# Counter balance scale for loose dry goods

**Who needs it and why**
- Sweet shops, tobacconists and seed merchants weigh loose goods in front of the customer.
- They need an equal-arm balance scale that works without power: goods in a bowl on one side, known weights on the other.
- The seller lifts the bowl off with one hand to pour.

**Goals and targets**
- Capacity: 1 kg a side, with an error of 2 g at most.
- At full load, 1 g moves the pointer at least 2 mm.
- The bowl holds 250 g of sweets (0.6 kg per litre) without heaping.
- Either side can sink at least 10 mm from level before it comes to rest.
- With 1.5 kg on either side alone, the scale stays upright and nothing yields.

**Constraints**
- In use it fits within 550 mm wide, 250 mm deep and 550 mm high.
- Mass: 6 kg at most.
- Counters are up to 1° out of level. Once zeroed there, the scale may err by no more than 0.5 g from this cause at 1 kg.
- Shops keep their slotted weights: 70 mm across, with a 4 mm slot. A 1 kg set stacks 35 mm high.

**Use and environment**
- Dry, dusty indoor counter.
- About 200 weighings a day. It must stay accurate for five years.

**Volume**
- 2,000 a year. Processes and suppliers are open.

# The design

## What the loads come to

I allow 280 g for the empty hanging set on each side. A side then pulls 1.28 × 9.81 = 12.6 N at capacity and 17.5 N at 1.5 kg. With both sides at 1.5 kg and a 0.3 kg beam, the centre pivot carries 38 N.

An error of 2 g in 1,000 allows the arms to differ by 0.2 %. That is 0.35 mm on a 175 mm arm, so the arms are made adjustable after assembly.

## Where the weight hangs

| Choice | Taken | Alternative | Why it loses |
|---|---|---|---|
| Carriers | hung below the beam | pans above it on a parallel linkage | the stays add pivots, and their friction, to three edges |
| Weight side | narrow counterpoise with a stem | second bowl and cradle | with both cradles turned outward, the width is 549 mm, which uses up the 550 mm limit |
| Arm | 175 mm | 120 mm | 1° of counter tilt costs 0.0175 × 4 × 1,000 / 120 = 0.58 g |
| End edges below centre edge | 2 mm | 5 mm | 1 g at full load moves the pointer only 1.3 mm |
| | | 0 mm | about 0.12 g sends the beam to its stop, and small edge errors make it overbalance |
| Bowl support | one cranked leg | three chains | chains surround the bowl and obstruct the hand |

## How far one gram moves the pointer

The beam, knife and pointer weigh an estimated 295 g, centred 0.9 mm below the centre edge. The tilt for 1 g is 175 / (295 × 0.9 + 2 × 2 × (279 + load)) radians. At 1 kg that is 0.0325 rad. The pointer's tip is 99 mm above the edge, so it moves 3.2 mm.

On a counter 1° out of level, zeroed empty, the error at 1 kg is 0.0175 × 4 × 1,000 / 175 = 0.40 g.

The end edges must not sag much against their 2 mm drop. Between hump and neck the beam is at least 12 mm deep and 6 mm thick. Even at that depth throughout, 12.6 N bends an arm by only 0.12 mm.

## Three edges

The centre knife has a 60° edge and rocks in two 100° Vs, which leaves 20° free on each side. Its edge lies on the axis of its round body, so turning it in the beam's bore doesn't change the arms. Steel covers limit its end float to 0.4 mm.

Each end edge is the floor of a slot in a swan neck. Wire hooks ride over it and keep each load plumb. Only the eyes are hardened; the necks stay soft, so that they can be opened or closed slightly to equalise the arms.

## A bowl that lifts off

The brass bowl is 150 mm across and 50 mm deep and lies loose on a cradle. Its one-legged stirrup is offset, so the cradle has a heavy heel opposite the leg. At 1.5 kg the 6 mm leg carries about 17 N on an 88 mm lever where it enters its socket: 17 × 88 / 21.2 = 71 MPa.

On the weight side, the 2.5 mm stem enters the 4 mm slots and leaves 40 mm of height for the 35 mm stack. A lead plug under the counterpoise's lid sets the tare: 5 g per millimetre, with 2 mm of room to add.

## Stops and a stand that stays up

The counterpoise's flange lands on leather after falling 14 mm, or 4.6°. The cradle lands on a steel ring after 18 mm, or 6°. The stand then carries the excess.

The weakest section of the arms is the 4 mm step under the upper rest: 17.5 N × 35 mm / 14.0 mm³ = 44 MPa.

The base has a 64 mm radius and is nearly solid. The whole scale weighs about 5.1 kg, and its right-hand ring adds 27 kg·mm toward tipping. It tips at (5.1 × 64 − 27) / 111 = 2.7 kg on the ring. A shell base of about 1 kg would tip at 1.7 kg, with little left for a knock.

## Pieces and processes at 2,000 a year

| Piece | Material | Process | What it asks of the shape |
|---|---|---|---|
| Base | cast iron | sand cast, faced, drilled | round corners, stock on the seats |
| Pillar | mild steel S235 | turned, milled | thread relief, sockets for the arms |
| Arms, ring, upper rest | S235 | upset, rolled or laser cut; welded | located roots, room for the weld |
| Pad | leather | die cut | plain outline |
| Head | brass CC754S | sand cast over a core, machined | draft, both bearing seats in line |
| Knife, bearings | tool steel O1 | machined, hardened, ground | grinding stock, press fits |
| Covers | spring steel | laser cut | flat |
| Beam | 16MnCr5 | drop forged, milled, eyes hardened | draft; bore and end edges cut in one set-up |
| Pointer | 42CrMo4 | turned, ground | shoulder, blunt tip |
| Hooks | 16MnCr5 wire | bent, case-hardened | bend radii above the wire size |
| Stirrup | S235 rod | flattened, pierced, bent | bends in one plane |
| Cradle | cast steel | investment cast, drilled | thin ribs |
| Bowl | brass C260 | spun | small flat bottom |
| Counterpoise, lid | 11SMnPb30 | turned | round forms |

Bought parts are the M10 nut and washer, M5 cover screws, M4 set screw, pad rivets and lead plug.

## From weldment to zero

1. Weld the arms and rests to the pillar, paint, then glue and rivet on the pad.
2. Bolt the pillar to the base from below.
3. Press the bearings into the head. Fit the head and tighten its set screw on the pillar's flat.
4. Press the knife into the beam and bond in the pointer. Slip the lid and lead plug onto the counterpoise hook's stem, screw on the counterpoise and tamp the lead. Hang it and the S-hook on the beam, lower the beam into the head, then fit the covers.
5. Braze the cradle to the stirrup, hang the stirrup on the S-hook and lay in the bowl.
6. Load both sides at once with 1.5 kg to bed in the hooks, and trim the lead. The works keeps a wider slotted weight of 1.5 kg for the stem: the shops' own would stack 1.5 × 35 = 52.5 mm high, and there is room for 40 mm. At 90 mm across, with the same 4 mm slot, it is 52.5 × (70 / 90)² = 32 mm high. Swap equal weights between the sides, set a neck until the arms agree, and trim again.

## Check against the brief

- **Error of 2 g at 1 kg:** to be tested; it depends on setting the arms.
- **Pointer, 2 mm per gram at full load:** met by calculation, 3.2 mm.
- **250 g of sweets:** met; they need 0.42 litre and the bowl holds 0.53.
- **10 mm of sink:** met, 14 mm left and 18 mm right.
- **Upright with 1.5 kg on one side:** met, 2.7 kg on the ring's centre.
- **Nothing yields at 1.5 kg:** missed. Each round wire touches its edge at a point and beds in under the first full load. The arms are set after that. Before release, the works must do this bedding in with 1.5 kg on both sides at once, as a side loaded alone rests on its stop, and then test that 1.5 kg on either side presses the wires no deeper.
- **Size:** met; 470 mm high of 550, about 485 mm wide of 550 with the cradle turned outward, and about 190 mm deep of 250.
- **Mass:** met, about 5.1 kg of 6 kg.
- **Counter 1° out of level:** met, 0.40 g of the 0.5 g allowed; the arms' sag adds at most 0.0175 × 2 × 0.12 × 1,279 / 175 = 0.03 g.
- **Slotted weights:** met, 40 mm for a 35 mm stack.
- **Five years of accuracy:** to be tested, with the edges worked in dust through 200 × 365 × 5 = 365,000 weighings.

Four weak spots stay open:
- The bowl takes 1 kg only of goods denser than 1.9 kg per litre. The buyer must say whether lighter goods need a larger one.
- The open S-hook can be lifted out of its neck. It needs a keeper, which isn't in the model yet.
- Nothing damps the beam, and a full swing at 1 kg takes an estimated 8 s. If that is too slow for the shops, a damper must be added.
- When empty, about 0.6 g already sends the weight side to its stop. If that hinders zeroing, the beam's centre of gravity must be lowered.

design.py (build123d, millimetres) builds the pieces and their assembly, and ends with product, the parts list, where each made piece names the folder of its shop programs. Its other words: bodies: what moves as one, the first standing still; joins: how the copies of a body hold; joints: a tree, each at 0 in the pose drawn; holds_by: the pair that keeps a setting, or hand, or load; lifts_off: kept on by its weight, or free to be pulled out; stops: copies that meet at the end of a range; order: each copy with the way it comes from, and how far; show: about six seconds of the product at work; set: formed after fitting; slack: loose by nature, but captive; carries: the load of its use; yearly: how many are made in a year; spec: the ratings, loads, sizes and flows of such a product; turn: leaves its place by turning.

FILE: design.py
"""Equal-arm pillar balance for 1 kg: a swan-neck beam on a knife edge, a bowl at the right, a counterpoise at the left."""
from math import cos, radians, sin, sqrt, tan

from build123d import *


ARM = 175  # centre edge to either end edge
PIVOT_Z = 361  # centre edge above the table, 1 above the centre of gravity of beam, knife and pointer
DROP = 2  # the end edges sit high in their necks, this far under the centre edge: 1 g moves the pointer 12 empty and 3.2 at 1 kg
TILT, TWIST = 3, 16
LEFT_STOP, RIGHT_STOP = -4.7, 6  # from level: counterpoise on its pad, cradle on its ring
SWAY = 7.7  # the counterpoise swings this far before its cone meets the rest; by hand the pan can be swung further
KNIFE_PRESS, SEAT_PRESS, PLAY = 0.03, 0.03, 0.03  # interference in the honed and reamed bores; play of the slip fits
PITCH = {2.5: 0.45, 4: 0.7, 5: 0.8, 10: 1.5}  # ISO metric coarse threads

# Stand
BASE_D, BASE_H, BASE_STOCK = 128, 74, 2
RIM_BORE, RECESS_H, NUT_SEAT_Z, NUT_SEAT_D, BASE_HOLE = 108, 2, 58, 24, 10.5
WASHER_T, NUT_H = 2, 8.4  # ISO 7089 and ISO 4032, M10
PILLAR_D, PILLAR_H = 20, 252
SPIGOT_D, LOWER_SPIGOT, UPPER_SPIGOT = 10, 29, 16  # the lower one is M10, the upper one plain
RELIEF_D, RELIEF_W = 7.8, 3  # thread relief
SET_D, SET_L, SET_Z, SET_SPOT = 4, 8, 11, 6  # an M4 set screw in the head's back, this far above the pillar's shoulder
KEY_Y, KEY_W = 4, 5  # its flat on the spigot brings the beam in line with the rests
ROD_D, UPPER_Z = 10, 258
LOWER_Z = 87
ROOT_D, ROOT_L, BLEND_L = 16, 6, 5  # each arm blends into the pillar
SOCKET_D, SOCKET_FLOOR = 16.25, 4  # the arms' sockets end this far from the pillar's axis
RING_R, COPE = 68, 3.5
REST_D, REST_BORE, REST_T, REST_Z, PAD_T = 70, 42, 4, 257, 4
RIVET_D, RIVET_HOLE, PAD_HOLE, RIVET_CIRCLE = 3, 3.2, 4, 28.5
RIVET_GRIP, RIVET_HEAD, RIVET_HEAD_T = 6.2, 5.5, 0.8  # DIN 7338; the flat heads are drawn 1 under the leather's face
LOWER_ARM_L, UPPER_ARM_L = ARM - RING_R - ROD_D / 2 + COPE, ARM - REST_BORE / 2

# Head; its heights count from the centre edge
FOOT_W, FOOT_T, FOOT_Z = 52, 7, BASE_H + PILLAR_H - PIVOT_Z
FOOT_DEPTH, GAP, GAP_FLOOR, CHEEK_T, FAN_T = 36, 11, -18, 7, 5
CHEEK_Y, COVE_R, COVE_Z, CAST_DRAFT = GAP / 2 + CHEEK_T, 8, -20, 1.2
FAN_R, ARCH_W, FAN_ANGLE, WINDOW_ANGLE, ZERO_D = 109, 9.5, 23.5, 14.5, 4
EYE_D, EYE_Z, THROAT_W, HORN_Z = 18, 14.5, 9, 26.5
SEAT_D, SEAT_Z, BEARING_L, VEE = 10, 2.5, 6.8, 100
COVER_T, COVER_HOLE, SCREW_D, SCREW_L, SCREW_Z = 1.5, 5.5, 5, 8, -7  # the rear cover is like the front one

# Beam; its heights count from the centre edge
HUMP_Z, NECK_X, NECK_Z, NECK_R, TIP_Z = 20, 161, -2.5, 11.5, -8.5
BEAM_T, NECK_T, FORGE_DRAFT = 6, 12, 5
SLOT_W, SLOT_R, EDGE_ANGLE, FLANK = 5, 7, 70, 4  # the floor of each neck's slot is an end edge
KNIFE_D, KNIFE_BODY, KNIFE_ANGLE, END_FLOAT, END_RAKE = 8, 8, 60, 0.4, 3
KNIFE_L = 2 * CHEEK_Y - END_FLOAT
POINTER_L, POINTER_D, POINTER_TIP = 79, 3.5, 1
SHANK_D, SHANK_L, SHANK_HOLE = 3, 7, 8.5  # the pointer's seat in the beam

# Counterpoise; its heights count from the flange's top. With hook, lid and lead it weighs 279 g, as the bowl side does.
WIRE_D, HOOK_R, HOOK_SLOPE, POISE_DROP = 2.5, 5, 42, 72
FLANGE_D, FLANGE_T, CONE_D, POISE_H, TIP_R = 52, 8, 32, 52, 3
LID_D, LID_T, LID_HOLE, LID_EDGE = 31, 4, 5, 0.4
CHAMBER_D, CHAMBER_H, STEM_IN, STEM_THREAD, STEM_HOLE = 24, 15, 20, 12, 23  # the stem is M2.5
LEAD_H = 13  # 5 g a millimetre: pared or added to under the lid, it sets the zero from 60 g less to 10 g more

# Bowl side; the stirrup's heights count from its eye
LOOP_R, UPPER_LOOP, LOWER_LOOP = 10, 290, 305  # the lower loop stays open far enough to take the eye
STIRRUP_D, STIRRUP_R, SPLAY, CRANK_ANGLE = 6, 12, 20, 66
STEM_L, CRANK_L, LEG_L = 71, 28, 133
FLAT_L, FLAT_W, FLAT_T = 12, 1.96 * STIRRUP_D, 0.4 * STIRRUP_D
LUG_R, LUG_HOLE = 5, 4.5
BOWL_D, BOWL_H, BOWL_DROP = 150, 50, 213  # its centre lies plumb under the eye
BOWL_FLAT, BOWL_T = 40, 0.5

# Cradle; its heights count from the bowl's bottom
RIB_W, RIB_H, HUB_Z, CROSS_X, CROSS_R = 4, 6, -4.5, 10, 36
HORN_R, HORN_H = 50, 15  # the three long arms hold the bowl out to this radius; the front one rises to a horn as the others do
FRONT_SOLE, REAR_SOLE, SOLE_Z = 89, 75, 4  # from the horns out to these radii their soles are flat, and land on the ring
FORK, HEEL_X, HEEL_R, HEEL_W = 30, -38, 53, 11  # the heel joins the two rear arms and offsets the stirrup's one leg
BOSS_D, BOSS_END, BOSS_H, MOUTH_SLOPE, SPOT_D = 12, 9, 21, 35, 10
BOSS_HOLE, LEG_OUT = 6.1, 1.5  # the leg is brazed in and stands out underneath

MID = (Align.CENTER, Align.CENTER, Align.MIN)


def down(length, angle):
    """A step downward in a side view, leaning outward by the angle."""
    return Vector(length * sin(radians(angle)), -length * cos(radians(angle)))


def base_casting():
    """A stepped bell, nearly solid to outweigh a one-sided load, with stock under its rim, on its top and at the nut's seat."""
    with BuildPart() as base:
        with BuildSketch(Plane.XZ):
            with BuildLine():
                Polyline((RIM_BORE / 2, -BASE_STOCK), (BASE_D / 2, -BASE_STOCK), (63.5, 10))
                RadiusArc((63.5, 10), (61.5, 12), -2.5)
                ThreePointArc((61.5, 12), (58, 19), (50.5, 23))
                RadiusArc((50.5, 23), (47, 26.5), -4)
                ThreePointArc((47, 26.5), (35.5, 33), (30, 45))
                ThreePointArc((30, 45), (28.5, 55), (23, 65))
                ThreePointArc((23, 65), (21, 71), (15, BASE_H))
                Polyline((15, BASE_H), (14, BASE_H + BASE_STOCK), (0, BASE_H + BASE_STOCK), (0, NUT_SEAT_Z - BASE_STOCK))
                FilletPolyline((0, NUT_SEAT_Z - BASE_STOCK), (13.5, NUT_SEAT_Z - BASE_STOCK), (15, RECESS_H), (50, RECESS_H),
                               (RIM_BORE / 2, -BASE_STOCK), radius=3)  # the nut's pocket and a shallow recess
            make_face()
        revolve()
    return base.part


def make_base():
    with BuildPart() as base:
        add(base_casting())
        Cylinder(BASE_D, BASE_H, align=MID, mode=Mode.INTERSECT)
        with Locations(-Plane.XY):
            CounterBoreHole(BASE_HOLE / 2, NUT_SEAT_D / 2, NUT_SEAT_Z)
    return base.part


def make_pillar():
    with BuildPart() as pillar:
        Cylinder(PILLAR_D / 2, PILLAR_H, align=MID)
        with Locations((0, 0, PILLAR_H)):
            Cylinder((SPIGOT_D - PLAY) / 2, UPPER_SPIGOT, align=MID)
        with Locations(-Plane.XY):
            Cylinder(RELIEF_D / 2, RELIEF_W, align=MID)
        with Locations(-Plane.XY.offset(-RELIEF_W)):
            Cylinder(SPIGOT_D / 2, LOWER_SPIGOT - RELIEF_W, align=MID)
        ends = pillar.edges().filter_by(GeomType.CIRCLE).sort_by(Axis.Z)
        chamfer([ends[0], ends[-1]], 1)
        with Locations((0, KEY_Y + SPIGOT_D / 2, PILLAR_H + SET_Z)):
            Box(SPIGOT_D, SPIGOT_D, KEY_W, mode=Mode.SUBTRACT)
        with Locations(*[Plane((side * SOCKET_FLOOR, 0, z - BASE_H), z_dir=(side, 0, 0)) for side, z in ((1, LOWER_Z), (-1, UPPER_Z))]):
            Cylinder(SOCKET_D / 2, PILLAR_D, align=MID, mode=Mode.SUBTRACT)
    return pillar.part


def arm_side(length):
    """An arm's outline along its axis, from the floor of its socket outward."""
    with BuildLine() as side:
        root = Polyline((0, SOCKET_FLOOR), (ROOT_D / 2, SOCKET_FLOOR), (ROOT_D / 2, SOCKET_FLOOR + ROOT_L))
        rod = Polyline((ROD_D / 2, SOCKET_FLOOR + ROOT_L + BLEND_L), (ROD_D / 2, length), (0, length))
        TangentArc(rod @ 0, root @ 1, tangent=(0, -1))
    return side.wire()


def arm_blank(length):
    with BuildPart() as arm:
        with BuildSketch(Plane((0, 0, 0), x_dir=(0, 1, 0), z_dir=(0, 0, -1))):
            make_face([*arm_side(length).edges(), Edge.make_line((0, SOCKET_FLOOR), (0, length))])
        revolve(axis=Axis.X)
    return arm.part


def make_lower_arm():
    """Its outer end is coped to the ring. The weld's fillet there is left off"""
    with BuildPart() as arm:
        add(arm_blank(LOWER_ARM_L))
        with Locations((ARM - RING_R, 0, 0)):
            Cylinder(ROD_D / 2, 2 * ROD_D, rotation=(90, 0, 0), mode=Mode.SUBTRACT)
    return arm.part


def make_ring():
    with BuildPart() as ring:
        Torus(RING_R, ROD_D / 2)
    return ring.part


def make_upper_arm():
    """The rest lies on a step at its outer end."""
    with BuildPart() as arm:
        add(arm_blank(UPPER_ARM_L))
        with Locations((ARM, 0, REST_Z - UPPER_Z)):
            Box(REST_D, ROD_D, ROD_D, align=MID, mode=Mode.SUBTRACT)
    return arm.part


RIVET_PLACES = PolarLocations(RIVET_CIRCLE, 4, 45).local_locations


def make_rest(thickness=REST_T, hole=RIVET_HOLE):
    with BuildPart() as rest:
        with BuildSketch():
            Circle(REST_D / 2)
            Circle(REST_BORE / 2, mode=Mode.SUBTRACT)
            with Locations(RIVET_PLACES):
                Circle(hole / 2, mode=Mode.SUBTRACT)
        extrude(amount=thickness)
    return rest.part


def make_pad():
    return make_rest(PAD_T, PAD_HOLE)


def drafted(half, corners, plane, depth, angle):
    """A half outline with some corners rounded, mirrored and raised from the parting plane with draft."""
    with BuildPart() as part:
        with BuildSketch(plane) as outline:
            make_face(half)
            fillet([outline.vertices().sort_by_distance(corner)[0] for corner in corners], 1.2)
            mirror(about=Plane.YZ)
        extrude(amount=depth)
        draft(part.faces().filter_by(Plane.XZ, reverse=True), plane, angle if depth > 0 else -angle)
    return part.part


def head_casting(stock=0):
    """Parted at the fan's front face; a core forms the gap. Stock lies on the cheeks and under the foot."""
    parting, bottom, top, face = Plane.XZ.offset(-GAP / 2), FOOT_Z - stock - 1, FOOT_Z + FOOT_T, CHEEK_Y + stock
    notch, shoulder, scroll, throat = (14.5, 4), (11, 25), ((23.5, 83), (34, 92)), THROAT_W / 2
    tip, heel, corner = (-down(r, -a) for r, a in ((FAN_R, FAN_ANGLE), (FAN_R - ARCH_W, FAN_ANGLE), (FAN_R - ARCH_W, WINDOW_ANGLE)))
    with BuildLine() as lyre:
        Polyline((0, EYE_Z - 2), (0, bottom), (FOOT_W / 2, bottom), (FOOT_W / 2, top), (22, top))
        ThreePointArc((22, top), (13, -11), (16, 2))
        Line((16, 2), notch)
        ThreePointArc(notch, (17, 15), shoulder)
        Polyline((0, EYE_Z - 2), (throat, EYE_Z), (throat, HORN_Z))
    with BuildLine() as horn:
        RadiusArc(shoulder, (throat, HORN_Z), -12)
    with BuildLine() as fan:
        ThreePointArc(shoulder, (11.5, 56), scroll[0])
        ThreePointArc(scroll[0], (31, 83), scroll[1])
        Polyline(scroll[1], heel, tip)
        RadiusArc(tip, (0, FAN_R), -FAN_R)
        Line((0, FAN_R), (0, FAN_R - ARCH_W))
        RadiusArc((0, FAN_R - ARCH_W), corner, FAN_R - ARCH_W)
        ThreePointArc(corner, (10, 75), (throat, 50))
        Line((throat, 50), (throat, HORN_Z))
    with BuildPart() as head:
        add(drafted(lyre.edges() + horn.edges(), [notch], parting, (FOOT_DEPTH + GAP) / 2, CAST_DRAFT))
        add(drafted(lyre.edges() + fan.edges(), [notch, *scroll, corner], parting, -(FOOT_DEPTH - GAP) / 2, CAST_DRAFT))
        with BuildSketch(Plane.YZ):
            with Locations((-CHEEK_Y - COVE_R, COVE_Z), (CHEEK_Y + COVE_R, COVE_Z)):
                Circle(COVE_R)
            Polygon((-face, COVE_Z), (-face, FAN_R), (-FOOT_DEPTH, FAN_R), (-FOOT_DEPTH, COVE_Z), align=None)
            Polygon((face, COVE_Z), (FOOT_DEPTH, COVE_Z), (FOOT_DEPTH, FAN_R + 1), (GAP / 2 + FAN_T, FAN_R + 1),
                    (GAP / 2 + FAN_T, HORN_Z + 3), (face, HORN_Z - stock), align=None)
            with Locations((0, GAP_FLOOR)):
                RectangleRounded(GAP, 2 * FAN_R, 2, align=(Align.CENTER, Align.MIN))
        extrude(amount=FAN_R, both=True, mode=Mode.SUBTRACT)
    return head.part


def make_head():
    with BuildPart() as head:
        add(head_casting())
        split(bisect_by=Plane.XY.offset(FOOT_Z))
        with Locations((0, 0, FOOT_Z)):
            Cylinder(SPIGOT_D / 2, GAP_FLOOR - FOOT_Z + 2, align=MID, mode=Mode.SUBTRACT)
        with Locations(Plane((0, FOOT_DEPTH / 2, FOOT_Z + SET_Z), z_dir=(0, 1, 0))):
            CounterBoreHole(SET_D / 2, SET_SPOT / 2, FOOT_DEPTH / 2 - CHEEK_Y, FOOT_DEPTH / 2)
        with BuildSketch(Plane.XZ):
            for z, d in ((EYE_Z, EYE_D), (SEAT_Z, SEAT_D), (SCREW_Z, SCREW_D), (FAN_R - ARCH_W / 2, ZERO_D)):
                with Locations((0, z)):
                    Circle(d / 2)
        extrude(amount=FOOT_DEPTH, both=True, mode=Mode.SUBTRACT)
    return head.part


def make_bearing():
    """A plug with a V along it"""
    with BuildPart() as bearing:
        with BuildSketch(Plane.XZ):
            with Locations((0, SEAT_Z)):
                Circle((SEAT_D + SEAT_PRESS) / 2)
            Polygon((0, 0), -down(2 * SEAT_D, -VEE / 2), -down(2 * SEAT_D, VEE / 2), align=None, mode=Mode.SUBTRACT)
        extrude(amount=BEARING_L / 2, both=True)
    return bearing.part


def cover_outline():
    with BuildSketch() as shield:
        with BuildLine():
            Polyline((10, 15.5), (7.5, -10.5), (0, -15.5), (-7.5, -10.5), (-10, 15.5))
            ThreePointArc((-10, 15.5), (0, 18.5), (10, 15.5))
        make_face()
        fillet(shield.vertices(), 1)
    return shield.face()


def make_cover():
    with BuildPart() as cover:
        with BuildSketch():
            add(cover_outline())
            with Locations((0, SCREW_Z)):
                Circle(COVER_HOLE / 2, mode=Mode.SUBTRACT)
        extrude(amount=COVER_T)
    return cover.part


def make_cover_screw():
    """DIN 86 M5 slotted round head."""
    with BuildPart() as screw:
        Sphere(4.5, arc_size1=0, align=MID)
        with Locations((0, 0, 2)):
            Box(1.2, 10, 3, align=MID, mode=Mode.SUBTRACT)
        with Locations(-Plane.XY):
            Cylinder(SCREW_D / 2, SCREW_L, align=MID)
    return screw.part


def make_set_screw():
    """ISO 4026 M4, flat point"""
    with BuildPart() as screw:
        with Locations(-Plane.XY):
            Cylinder(SET_D / 2, SET_L, align=MID)
        chamfer(screw.edges().sort_by(Axis.Z)[0], 0.45)
        with BuildSketch():
            RegularPolygon(1, 6, major_radius=False)
        extrude(amount=-2.5, mode=Mode.SUBTRACT)
    return screw.part


def beam_forging():
    """Parted on its middle plane; the necks swell toward the eyes."""
    hump, root, heel = (10, 8), (135.5, 2), (150, -10)
    with BuildLine() as half:
        Polyline((NECK_X - NECK_R, NECK_Z), heel, (0, -14.5), (0, HUMP_Z + 1), (4, HUMP_Z + 1))
        RadiusArc((4, HUMP_Z + 1), hump, 14)
        Line(hump, root)
        ThreePointArc(root, (146, 12.5), (NECK_X, 15.5))
        ThreePointArc((NECK_X, 15.5), (174, 9.5), (ARM + 4, NECK_Z))
        FilletPolyline((ARM + 4, NECK_Z), (ARM + 3, TIP_Z), (NECK_X + NECK_R, TIP_Z), (NECK_X + NECK_R, NECK_Z), radius=2)
        RadiusArc((NECK_X + NECK_R, NECK_Z), (NECK_X - NECK_R, NECK_Z), -NECK_R)
    with BuildPart() as beam:
        add(drafted(half.edges(), [hump, root, heel], Plane.XZ, NECK_T / 2, FORGE_DRAFT))
        with BuildSketch() as swell:
            Polygon((3 - NECK_X, -BEAM_T / 2), (-ARM, -NECK_T / 2 - 1), (ARM, -NECK_T / 2 - 1), (NECK_X - 3, -BEAM_T / 2), align=None)
            fillet(swell.vertices().group_by(Axis.Y)[-1], 20)
        extrude(amount=2 * HUMP_Z, both=True, mode=Mode.SUBTRACT)
        mirror(about=Plane.XZ)
    return beam.part


def slot_paths():
    """Two passes of a round cutter meet in each eye; their flanks form the end edge."""
    paths = []
    for x in (-ARM, ARM):
        for side in (-1, 1):
            top = Vector(x, -DROP) - down(SLOT_R, -side * (90 - EDGE_ANGLE / 2))
            paths.append((top + down(FLANK, side * EDGE_ANGLE / 2), top + down(-0.3, side * EDGE_ANGLE / 2)))
    return paths


def make_beam():
    with BuildPart() as beam:
        add(beam_forging())
        split(bisect_by=Plane.XY.offset(HUMP_Z), keep=Keep.BOTTOM)
        with Locations((0, 0, HUMP_Z)):
            Hole(SHANK_D / 2, SHANK_HOLE)
        with Locations(Plane.XZ):
            Hole(KNIFE_D / 2)
        with BuildSketch(Plane.XZ):
            for start, end in slot_paths():
                SlotCenterPoint((start + end) / 2, end, 2 * SLOT_R)
        extrude(amount=SLOT_W / 2, both=True, mode=Mode.SUBTRACT)
    return beam.part


def make_knife():
    """A round body with a wedge at each end. The edge lies on the body's axis, so the arms stay equal however it is turned in its bore.
    The ends are raked so that only the edge's tips can touch the covers"""
    with BuildPart() as knife:
        with BuildSketch(Plane.XZ):
            Circle((KNIFE_D + KNIFE_PRESS) / 2)
        extrude(amount=KNIFE_L / 2)
        for side in (-1, 1):
            with BuildSketch(Plane(Rot(0, side * KNIFE_ANGLE / 2, 0))):
                with Locations((side * KNIFE_L / 2, -(KNIFE_BODY + KNIFE_L) / 2)):
                    RectangleRounded(KNIFE_L, KNIFE_L, 0.5)
            extrude(amount=2 * KNIFE_D, both=True, mode=Mode.SUBTRACT)
        split(bisect_by=Plane((0, -KNIFE_L / 2, 0), z_dir=(0, 1, -tan(radians(END_RAKE)))))
        mirror(about=Plane.XZ)
    return knife.part


POINTER_SIDE = [(POINTER_TIP / 2, POINTER_L), (1.4, 50), (POINTER_D / 2, 0)]


def make_pointer():
    with BuildPart() as pointer:
        with BuildSketch(Plane.XZ):
            shank = (SHANK_D - PLAY) / 2
            Polygon((0, POINTER_L), *POINTER_SIDE, (shank, 0), (shank, -SHANK_L), (0, -SHANK_L), align=None)
        revolve()
        chamfer(pointer.edges().sort_by(Axis.Z)[0], 0.4)
    return pointer.part


def wire(path, d):
    with BuildPart() as bent:
        with BuildSketch(Plane(path @ 0, z_dir=path % 0)):
            Circle(d / 2)
        sweep(path=path)
    return bent.part


def hook_path():
    """From the stem's foot over the end edge, which is the origin."""
    apex = Vector(0, WIRE_D / 2 - HOOK_R + HOOK_R / cos(radians(HOOK_SLOPE)))
    with BuildLine() as path:
        FilletPolyline((0, -POISE_DROP - STEM_IN), (0, -24), apex + down(24, HOOK_SLOPE - 90), apex,
                       apex + down(19, 90 - HOOK_SLOPE), (16, -28), radius=HOOK_R)
    return Plane.XZ * path.wire()


def make_hook():
    return wire(hook_path(), WIRE_D)


def poise_side():
    """The counterpoise's outline from its tip to the flange's top."""
    with BuildLine() as side:
        tip = CenterArc((0, TIP_R - POISE_H), TIP_R, -90, 72)
        Line(tip @ 1, (CONE_D / 2, -FLANGE_T))
        Line((CONE_D / 2, -FLANGE_T), (FLANGE_D / 2 - 1.5, -FLANGE_T))
        RadiusArc((FLANGE_D / 2 - 1.5, -FLANGE_T), (FLANGE_D / 2, 1.5 - FLANGE_T), -1.5)
        Line((FLANGE_D / 2, 1.5 - FLANGE_T), (FLANGE_D / 2, -3))
        RadiusArc((FLANGE_D / 2, -3), (FLANGE_D / 2 - 3, 0), -3)
    return side.wire()


def make_counterpoise():
    with BuildPart() as poise:
        with BuildSketch(Plane.XZ):
            with BuildLine():
                add(poise_side())
                Polyline((FLANGE_D / 2 - 3, 0), (0, 0), (0, -POISE_H))
            make_face()
        revolve()
        CounterBoreHole(WIRE_D / 2, CHAMBER_D / 2, CHAMBER_H, STEM_HOLE)
    return poise.part


def make_lid():
    """It lies on the flange, captive on the stem, and slides up to uncover the lead."""
    with BuildPart() as lid:
        Cylinder(LID_D / 2, LID_T, align=MID)
        chamfer(lid.edges().filter_by(GeomType.CIRCLE), LID_EDGE)
        Hole(LID_HOLE / 2)
    return lid.part


def make_ballast():
    """A lead plug. Tamped into the chamber, it closes on the stem's thread and locks it"""
    with BuildPart() as ballast:
        Cylinder(CHAMBER_D / 2, LEAD_H, align=MID)
        Hole(WIRE_D / 2)
    return ballast.part


def s_hook_path():
    """From the upper loop's end; the origin is the end edge."""
    centre = WIRE_D / 2 - LOOP_R
    with BuildLine() as path:
        CenterArc((0, centre), LOOP_R, UPPER_LOOP - 90, -UPPER_LOOP)
        CenterArc((0, centre - 2 * LOOP_R), LOOP_R, 90, LOWER_LOOP)
    return Plane.XZ * path.wire()


def make_s_hook():
    return wire(s_hook_path(), WIRE_D)


KNEE = down(STEM_L, SPLAY) + down(CRANK_L, CRANK_ANGLE)
FOOT = KNEE + down(LEG_L, SPLAY)
LEG = Location((FOOT.X, 0, FOOT.Y), (0, -SPLAY, 0))  # the socket's underside, looking up the leg


def stirrup_path():
    with BuildLine() as path:
        FilletPolyline(down(-LUG_R, SPLAY), down(STEM_L, SPLAY), KNEE, FOOT + down(LEG_OUT, SPLAY), radius=STIRRUP_R)
    return Plane.XZ * path.wire()

def make_stirrup():
    """One cranked leg with an eye at the top."""
    stem = Plane(Rot(0, -SPLAY, 0)).offset(LUG_R - FLAT_L)
    round_again = stem.offset(-1.2 * STIRRUP_D)
    with BuildPart() as lug:
        with BuildSketch(stem) as flat:
            Rectangle(FLAT_W, FLAT_T)
        extrude(amount=FLAT_L)
        fillet(lug.edges().filter_by(Axis.Y).sort_by(Axis.Z)[-2:], LUG_R)
        with BuildSketch(round_again) as rod:
            Circle(STIRRUP_D / 2)
        loft([flat.sketch, rod.sketch])
    with BuildPart() as stirrup:
        add(wire(stirrup_path(), STIRRUP_D))
        split(bisect_by=round_again, keep=Keep.BOTTOM)
        add(lug.part)
        with Locations(Plane.XZ):
            Hole(LUG_HOLE / 2)
    return stirrup.part


def bowl_body(inset=0):
    """The bowl as a solid: a sphere's cap with a flat bottom."""
    centre = ((BOWL_D / 2) ** 2 + BOWL_H ** 2 - (BOWL_FLAT / 2) ** 2) / (2 * BOWL_H)
    with BuildPart() as body:
        with Locations((0, 0, centre)):
            Sphere(sqrt(centre ** 2 + (BOWL_FLAT / 2) ** 2) - inset)
        with Locations((0, 0, inset)):
            Cylinder(BOWL_D, BOWL_H - inset, align=MID, mode=Mode.INTERSECT)
    return body.part


def make_bowl():
    with BuildPart() as bowl:
        add(bowl_body())
        add(bowl_body(BOWL_T), mode=Mode.SUBTRACT)
    return bowl.part


BOWL_AT = Pos(0, 0, -BOWL_DROP)
SOCKET = Plane(BOWL_AT.inverse() * LEG)


def cradle_arm(*end):
    """A long arm along x, from the hub past the horn that holds the bowl; the points shape its end, from the sole upward."""
    with BuildPart() as arm:
        with BuildSketch(Plane.XZ):
            with BuildLine():
                FilletPolyline((0, HUB_Z), (BOWL_FLAT / 2, HUB_Z), (HORN_R, SOLE_Z), end[0], radius=30)
                Polyline(*end)
                FilletPolyline(end[-1], (HORN_R + 7, SOLE_Z + RIB_H), (HORN_R + 2, HORN_H), radius=5)
                Polyline((HORN_R + 2, HORN_H), (0, HORN_H), (0, HUB_Z))
            make_face()
        extrude(amount=RIB_W / 2, both=True)
    return arm.part


def fork_sector(beyond, radius):
    """The sector between the rear arms, from so far beyond the middle of each, out to an arc about the heel's centre."""
    with BuildSketch() as sector:
        apex = Vector(beyond / sin(radians(FORK)), 0)
        Polygon(apex, apex + down(2 * REAR_SOLE, -FORK - 90), apex + down(2 * REAR_SOLE, FORK - 90), align=None)
        with Locations((HEEL_X, 0)):
            Circle(radius, mode=Mode.INTERSECT)
    return sector.sketch


def cradle_casting():
    """A cross under the bowl. Its front arm ends in the stirrup's socket; its rear arm forks and ends in a curved heel."""
    foot, top = Vector(SOCKET.origin.X, SOCKET.origin.Z), SOLE_Z + RIB_H
    with BuildPart() as cradle:
        add(cradle_arm((FRONT_SOLE, SOLE_Z), foot, foot + down(-1.5 * RIB_H, SPLAY), (FRONT_SOLE - 10, top)))
        fillet(cradle.edges().filter_by(Axis.Y).sort_by_distance((FRONT_SOLE, 0, SOLE_Z))[0], 5)
        with Locations(Rot(0, 0, 180 - FORK), Rot(0, 0, 180 + FORK)):
            add(cradle_arm((REAR_SOLE, SOLE_Z), (REAR_SOLE, top)))
        with BuildSketch(Plane.XY.offset(SOLE_Z)) as heel:
            add(fork_sector(RIB_W / 2, HEEL_R))
            fillet(heel.vertices().filter_by(lambda corner: abs(corner.Y) > 1), 5)
            with Locations((HEEL_X, 0)):
                Circle(HEEL_R - HEEL_W, mode=Mode.SUBTRACT)
        extrude(amount=RIB_H)
        with BuildSketch(Plane.YZ.offset(CROSS_X)):
            Polygon((-CROSS_R, 9), (-CROSS_R, 3), (-RIB_W, HUB_Z), (RIB_W, HUB_Z), (CROSS_R, 3), (CROSS_R, 9), align=None)
        extrude(amount=RIB_W / 2, both=True)
        add(bowl_body(), mode=Mode.SUBTRACT)
        with BuildSketch(Plane(SOCKET.location * Rot(90, 0, 0))):
            with BuildLine():
                side = Polyline((BOSS_D / 2, BOSS_END), (BOSS_D / 2, BOSS_H + BOSS_D), (0, BOSS_H + BOSS_D), (0, 0), (BOSS_END / 2, 0))
                TangentArc(side @ 0, side @ 1, tangent=(0, -1))
            make_face()
        revolve(axis=Axis(SOCKET.origin, SOCKET.z_dir))
        split(bisect_by=Plane(SOCKET.offset(BOSS_H).location * Rot(0, MOUTH_SLOPE, 0)), keep=Keep.BOTTOM)
    return cradle.part


def make_cradle():
    with BuildPart() as cradle:
        add(cradle_casting())
        with Locations(-SOCKET.offset(-BOSS_D)):
            CounterBoreHole(BOSS_HOLE / 2, SPOT_D / 2, BOSS_D)
    return cradle.part


def make_rivet():
    """As set: a flat head on the leather, the tubular end rolled over under the rest."""
    with BuildPart() as rivet:
        Cylinder(RIVET_HEAD / 2, RIVET_HEAD_T, align=MID)
        with Locations(-Plane.XY):
            Cylinder(RIVET_D / 2, RIVET_GRIP, align=MID)
        with Locations(-Plane.XY.offset(-RIVET_GRIP)):
            Cylinder(RIVET_HEAD / 2, 1.2, align=MID)
        fillet(rivet.edges().sort_by(Axis.Z)[0], 1)
    return rivet.part


def make_washer():
    with BuildPart() as washer:
        Cylinder(SPIGOT_D, WASHER_T, align=MID)
        Hole(BASE_HOLE / 2)
    return washer.part


def make_nut():
    with BuildPart() as nut:
        with BuildSketch():
            RegularPolygon(8, 6, major_radius=False)
        extrude(amount=NUT_H)
        Hole(SPIGOT_D / 2)
    return nut.part


HEAD = Pos(0, 0, PIVOT_Z)
BEAM = HEAD * Rot(0, TILT, 0)
LEFT, RIGHT = (Pos((BEAM * Pos(x, 0, -DROP)).position) for x in (-ARM, ARM))
POISE = LEFT * Pos(0, 0, -POISE_DROP)
EYE = RIGHT * Pos(0, 0, WIRE_D - 4 * LOOP_R - LUG_HOLE / 2 + 0.2)  # turned on the wire, it rides on its hole's rims
STIRRUP = EYE * Rot(0, 0, -90 - TWIST)
REST = Pos(-ARM, 0, REST_Z)
CHEEKS = [HEAD * Rot(0, 0, turn) for turn in (0, 180)]

if __name__ == "__main__":
    bearing, cover, screw, pad_rivet = make_bearing(), make_cover(), make_cover_screw(), make_rivet()
    assembly = Compound(children=[
        Location() * make_base(),  # Base-1
        Pos(0, 0, BASE_H) * make_pillar(),  # Pillar-1
        Pos(0, 0, NUT_SEAT_Z - WASHER_T) * make_washer(),  # Washer-1
        Pos(0, 0, NUT_SEAT_Z - WASHER_T - NUT_H) * make_nut(),  # Nut-1
        Pos(0, 0, LOWER_Z) * make_lower_arm(),  # Lower arm-1
        Pos(ARM, 0, LOWER_Z) * make_ring(),  # Ring-1
        Pos(0, 0, UPPER_Z) * Rot(0, 0, 180) * make_upper_arm(),  # Upper arm-1
        REST * make_rest(),  # Rest-1
        REST * Pos(0, 0, REST_T) * make_pad(),  # Pad-1
        *[REST * place * Pos(0, 0, RIVET_GRIP) * pad_rivet for place in RIVET_PLACES],  # Pad rivet
        HEAD * make_head(),  # Head-1
        HEAD * Pos(0, KEY_Y + SET_L, FOOT_Z + SET_Z) * Rot(-90, 0, 0) * make_set_screw(),  # Set screw-1
        *[cheek * Pos(0, CHEEK_T / 2 - CHEEK_Y, 0) * bearing for cheek in CHEEKS],  # Bearing
        *[cheek * Plane.XZ.offset(CHEEK_Y).location * cover for cheek in CHEEKS],  # Cover
        *[cheek * Plane.XZ.offset(CHEEK_Y + COVER_T).location * Pos(0, SCREW_Z) * screw for cheek in CHEEKS],  # Cover screw
        BEAM * make_beam(),  # Beam-1
        BEAM * make_knife(),  # Knife-1
        BEAM * Pos(0, 0, HUMP_Z) * make_pointer(),  # Pointer-1
        LEFT * make_hook(),  # Hook-1
        POISE * make_counterpoise(),  # Counterpoise-1
        POISE * make_lid(),  # Lid-1
        POISE * Pos(0, 0, -CHAMBER_H) * make_ballast(),  # Ballast-1
        RIGHT * make_s_hook(),  # S-hook-1
        STIRRUP * make_stirrup(),  # Stirrup-1
        STIRRUP * BOWL_AT * make_cradle(),  # Cradle-1
        STIRRUP * BOWL_AT * make_bowl(),  # Bowl-1
    ])


def thread(male, d, start, end):
    return {"male": male, "d": d, "pitch": PITCH[d], "from": start, "to": end}


def turn(place, angle):
    return {"at": place.position, "axis": [0, 1, 0], "angle": angle}


UP, DOWN, FRONT, BACK = [0, 0, 1], [0, 0, -1], [0, -1, 0], [0, 1, 0]
RIVETS = [f"Pad rivet-{n + 1}" for n in range(len(RIVET_PLACES))]
GREY, STEEL, TURNED, CASED = "#8fa0ad paint", "mild steel S235", "free-cutting steel 11SMnPb30", "case-hardening steel 16MnCr5"
product = {
    "name": "Pillar balance",
    "yearly": 2000,
    "pieces": {
        "Base": {"folder": "base", "material": "cast iron", "finish": GREY},
        "Pillar": {"folder": "pillar", "material": STEEL, "finish": GREY,
                   "threads": [thread(True, SPIGOT_D, (0, 0, -RELIEF_W), (0, 0, -LOWER_SPIGOT))]},
        "Washer": {"bought": "ISO7089 M10"},
        "Nut": {"bought": "ISO4032 M10"},
        "Lower arm": {"folder": "lower_arm", "material": STEEL, "finish": GREY},
        "Ring": {"folder": "ring", "material": STEEL, "finish": GREY},
        "Upper arm": {"folder": "upper_arm", "material": STEEL, "finish": GREY},
        "Rest": {"folder": "rest", "material": STEEL, "finish": GREY},
        "Pad": {"folder": "pad", "material": "leather", "finish": "#c2935f leather"},
        "Pad rivet": {"bought": f"DIN 7338 B flat head semi-tubular rivet {RIVET_D}x8", "material": "steel", "finish": "zinc steel", "set": True},
        "Head": {"folder": "head", "material": "brass CC754S", "finish": "brass", "threads": [
            thread(False, SET_D, (0, CHEEK_Y, FOOT_Z + SET_Z), (0, SPIGOT_D / 2, FOOT_Z + SET_Z)),
            thread(False, SCREW_D, (0, -CHEEK_Y, SCREW_Z), (0, CHEEK_Y, SCREW_Z))]},
        "Set screw": {"bought": f"ISO4026 M{SET_D}x{SET_L}"},
        "Bearing": {"folder": "bearing", "material": "tool steel O1", "finish": "steel"},
        "Cover": {"folder": "cover", "material": "spring steel", "finish": GREY},
        "Cover screw": {"bought": f"DIN 86 slotted round head screw M{SCREW_D}x{SCREW_L}", "material": "steel", "finish": "steel",
                        "threads": [thread(True, SCREW_D, (0, 0, 0), (0, 0, -SCREW_L))]},
        "Beam": {"folder": "beam", "material": CASED, "finish": GREY},
        "Knife": {"folder": "knife", "material": "tool steel O1", "finish": "steel"},
        "Pointer": {"folder": "pointer", "material": "alloy steel 42CrMo4", "finish": "blackened steel"},
        "Hook": {"folder": "hook", "material": CASED, "finish": "steel",
                 "threads": [thread(True, WIRE_D, (0, 0, STEM_THREAD - STEM_IN - POISE_DROP), (0, 0, -POISE_DROP - STEM_IN))]},
        "Counterpoise": {"folder": "counterpoise", "material": TURNED, "finish": GREY,
                         "threads": [thread(False, WIRE_D, (0, 0, -CHAMBER_H), (0, 0, -STEM_IN - 1))]},
        "Lid": {"folder": "lid", "material": TURNED, "finish": "blackened steel"},
        "Ballast": {"bought": f"lead adjusting plug {CHAMBER_D} x {LEAD_H}", "material": "lead", "finish": "#6b6e73 metal", "grams": 66.4},
        "S-hook": {"folder": "s_hook", "material": CASED, "finish": "steel"},
        "Stirrup": {"folder": "stirrup", "material": STEEL, "finish": GREY},
        "Cradle": {"folder": "cradle", "material": "cast steel", "finish": "#c0392f paint"},
        "Bowl": {"folder": "bowl", "material": "brass C260", "finish": "brass"},
    },
    "bodies": {
        "stand": ["Base-1"],
        "beam": ["Beam-1", "Knife-1", "Pointer-1"],
        "poise": ["Hook-1", "Counterpoise-1", "Lid-1", "Ballast-1"],
        "link": ["S-hook-1"],
        "pan": ["Stirrup-1", "Cradle-1", "Bowl-1"],
    },
    "joins": [
        *[[a, b, "weld"] for a, b in (("Lower arm-1", "Pillar-1"), ("Ring-1", "Lower arm-1"), ("Upper arm-1", "Pillar-1"), ("Rest-1", "Upper arm-1"))],  # MIG fillets, leg 3
        ["Bearing-1", "Head-1", "press"], ["Bearing-2", "Head-1", "press"], ["Knife-1", "Beam-1", "press"],  # in a jig, Vs up and edge down
        ["Pointer-1", "Beam-1", "glue"],  # retaining compound
        ["Pad-1", "Rest-1", "glue"], *[[rivet, "Rest-1", "stake"] for rivet in RIVETS],  # after painting
        ["Stirrup-1", "Cradle-1", "solder"],  # brazed by torch
        ["Ballast-1", "Counterpoise-1", "press"], ["Ballast-1", "Hook-1", "crimp"],  # tamped with a hollow punch, the lid slid up
        ["Bowl-1", "Cradle-1", "rests"], ["Lid-1", "Counterpoise-1", "rests"],
    ],
    "joints": [
        {"name": "weigh", "type": "hinge", "on": "stand", "moves": "beam", "at": HEAD.position, "axis": [0, 1, 0],
         "range": [LEFT_STOP - TILT, RIGHT_STOP - TILT], "holds_by": "load", "lifts_off": True},  # a knife edge rocking in two Vs; empty, it comes to rest level
        {"name": "poise swing", "type": "hinge", "on": "beam", "moves": "poise", "at": LEFT.position, "axis": [0, 1, 0], "range": [-SWAY, SWAY], "slack": True},
        {"name": "link swing", "type": "hinge", "on": "beam", "moves": "link", "at": RIGHT.position, "axis": [0, 1, 0], "range": [-SWAY, SWAY], "slack": True},
        {"name": "pan swing", "type": "ball", "on": "link", "moves": "pan", "at": (EYE * Pos(0, 0, LUG_HOLE / 2)).position, "axis": [0, 0, 1],
         "range": [-SWAY, SWAY], "slack": True},  # an eye on a wire loop
    ],
    "stops": [
        {"joint": "weigh", "at": LEFT_STOP - TILT, "between": ["Counterpoise-1", "Pad-1"]},
        {"joint": "weigh", "at": RIGHT_STOP - TILT, "between": ["Cradle-1", "Ring-1"]},  # front arm and heel land together
    ],
    "order": [
        {"put": ["Base-1"]},
        {"group": "column", "steps": [
            {"put": ["Pillar-1"]},
            {"put": ["Lower arm-1"], "from": [1, 0, 0], "travel": 20},
            {"put": ["Upper arm-1"], "from": [-1, 0, 0], "travel": 20},
            {"put": ["Ring-1"], "from": [1, 0, 0], "travel": 20},
            {"put": ["Rest-1"], "from": UP, "travel": 20},
            {"put": ["Pad-1"], "from": UP, "travel": 20},
            {"put": RIVETS, "from": UP, "travel": 20}]},
        {"put": ["@column"], "from": UP, "travel": 40},
        {"put": ["Washer-1"], "from": DOWN, "travel": 70},
        {"put": ["Nut-1"], "from": DOWN, "travel": 70},
        {"group": "head", "steps": [
            {"put": ["Head-1"]},
            {"put": ["Bearing-1"], "from": FRONT, "travel": 20},
            {"put": ["Bearing-2"], "from": BACK, "travel": 20}]},
        {"put": ["@head"], "from": UP, "travel": 25},
        {"put": ["Set screw-1"], "from": BACK, "travel": 20},
        {"group": "stem", "steps": [
            {"put": ["Hook-1"]},
            {"put": ["Lid-1"], "from": DOWN, "travel": 30},
            {"put": ["Ballast-1"], "from": DOWN, "travel": 25}]},
        {"group": "poise", "steps": [
            {"put": ["Counterpoise-1"]},
            {"put": ["@stem"], "from": UP, "travel": 25}]},
        {"group": "beam", "steps": [
            {"put": ["Beam-1"]},
            {"put": ["Knife-1"], "from": FRONT, "travel": 30},
            {"put": ["Pointer-1"], "from": (BEAM * Pos(0, 0, 1)).position - BEAM.position, "travel": 15},
            {"put": ["@poise"], "turn": turn(LEFT * Pos(-8, 0, -14), -50), "path": [[-35, 0, 15]]},
            {"put": ["S-hook-1"], "turn": turn(RIGHT * Pos(0, 0, WIRE_D / 2 - LOOP_R), 70), "path": [[5, 0, 5], [25, 0, -25]]}]},
        {"put": ["@beam"], "path": [[0, 0, 65], [0, -60, 0]]},
        {"put": ["Cover-1"], "from": FRONT, "travel": 15},
        {"put": ["Cover screw-1"], "from": FRONT, "travel": 15},
        {"put": ["Cover-2"], "from": BACK, "travel": 15},
        {"put": ["Cover screw-2"], "from": BACK, "travel": 15},
        {"group": "pan", "steps": [
            {"put": ["Cradle-1"]},
            {"put": ["Stirrup-1"], "from": Plane(STIRRUP * LEG).z_dir, "travel": 40}]},
        {"put": ["@pan"], "turn": turn(RIGHT * Pos(0, 0, WIRE_D / 2 - 3 * LOOP_R), -120), "path": [[-3, 0, 2.5], [26, 0, 15]]},
        {"put": ["Bowl-1"], "from": [sin(radians(TWIST)), cos(radians(TWIST)), 1.5], "travel": 120},
    ],
    "show": [{"move": {"weigh": a, "poise swing": -a, "link swing": -a}, "seconds": t}
             for a, t in ((LEFT_STOP - TILT, 1.5), (RIGHT_STOP - TILT, 1.5), (-2 - TILT, 1.2), (1 - TILT, 1), (-TILT, 0.8))],
    "spec": {"size": [460, None, 470], "grams": 5100, "loads": [{"on": "Bowl-1", "newtons": 10}, {"on": "Lid-1", "newtons": 10}]},
    "carries": [{"on": ["Bowl-1"], "newtons": 10}, {"on": ["Lid-1"], "newtons": 10}],
}
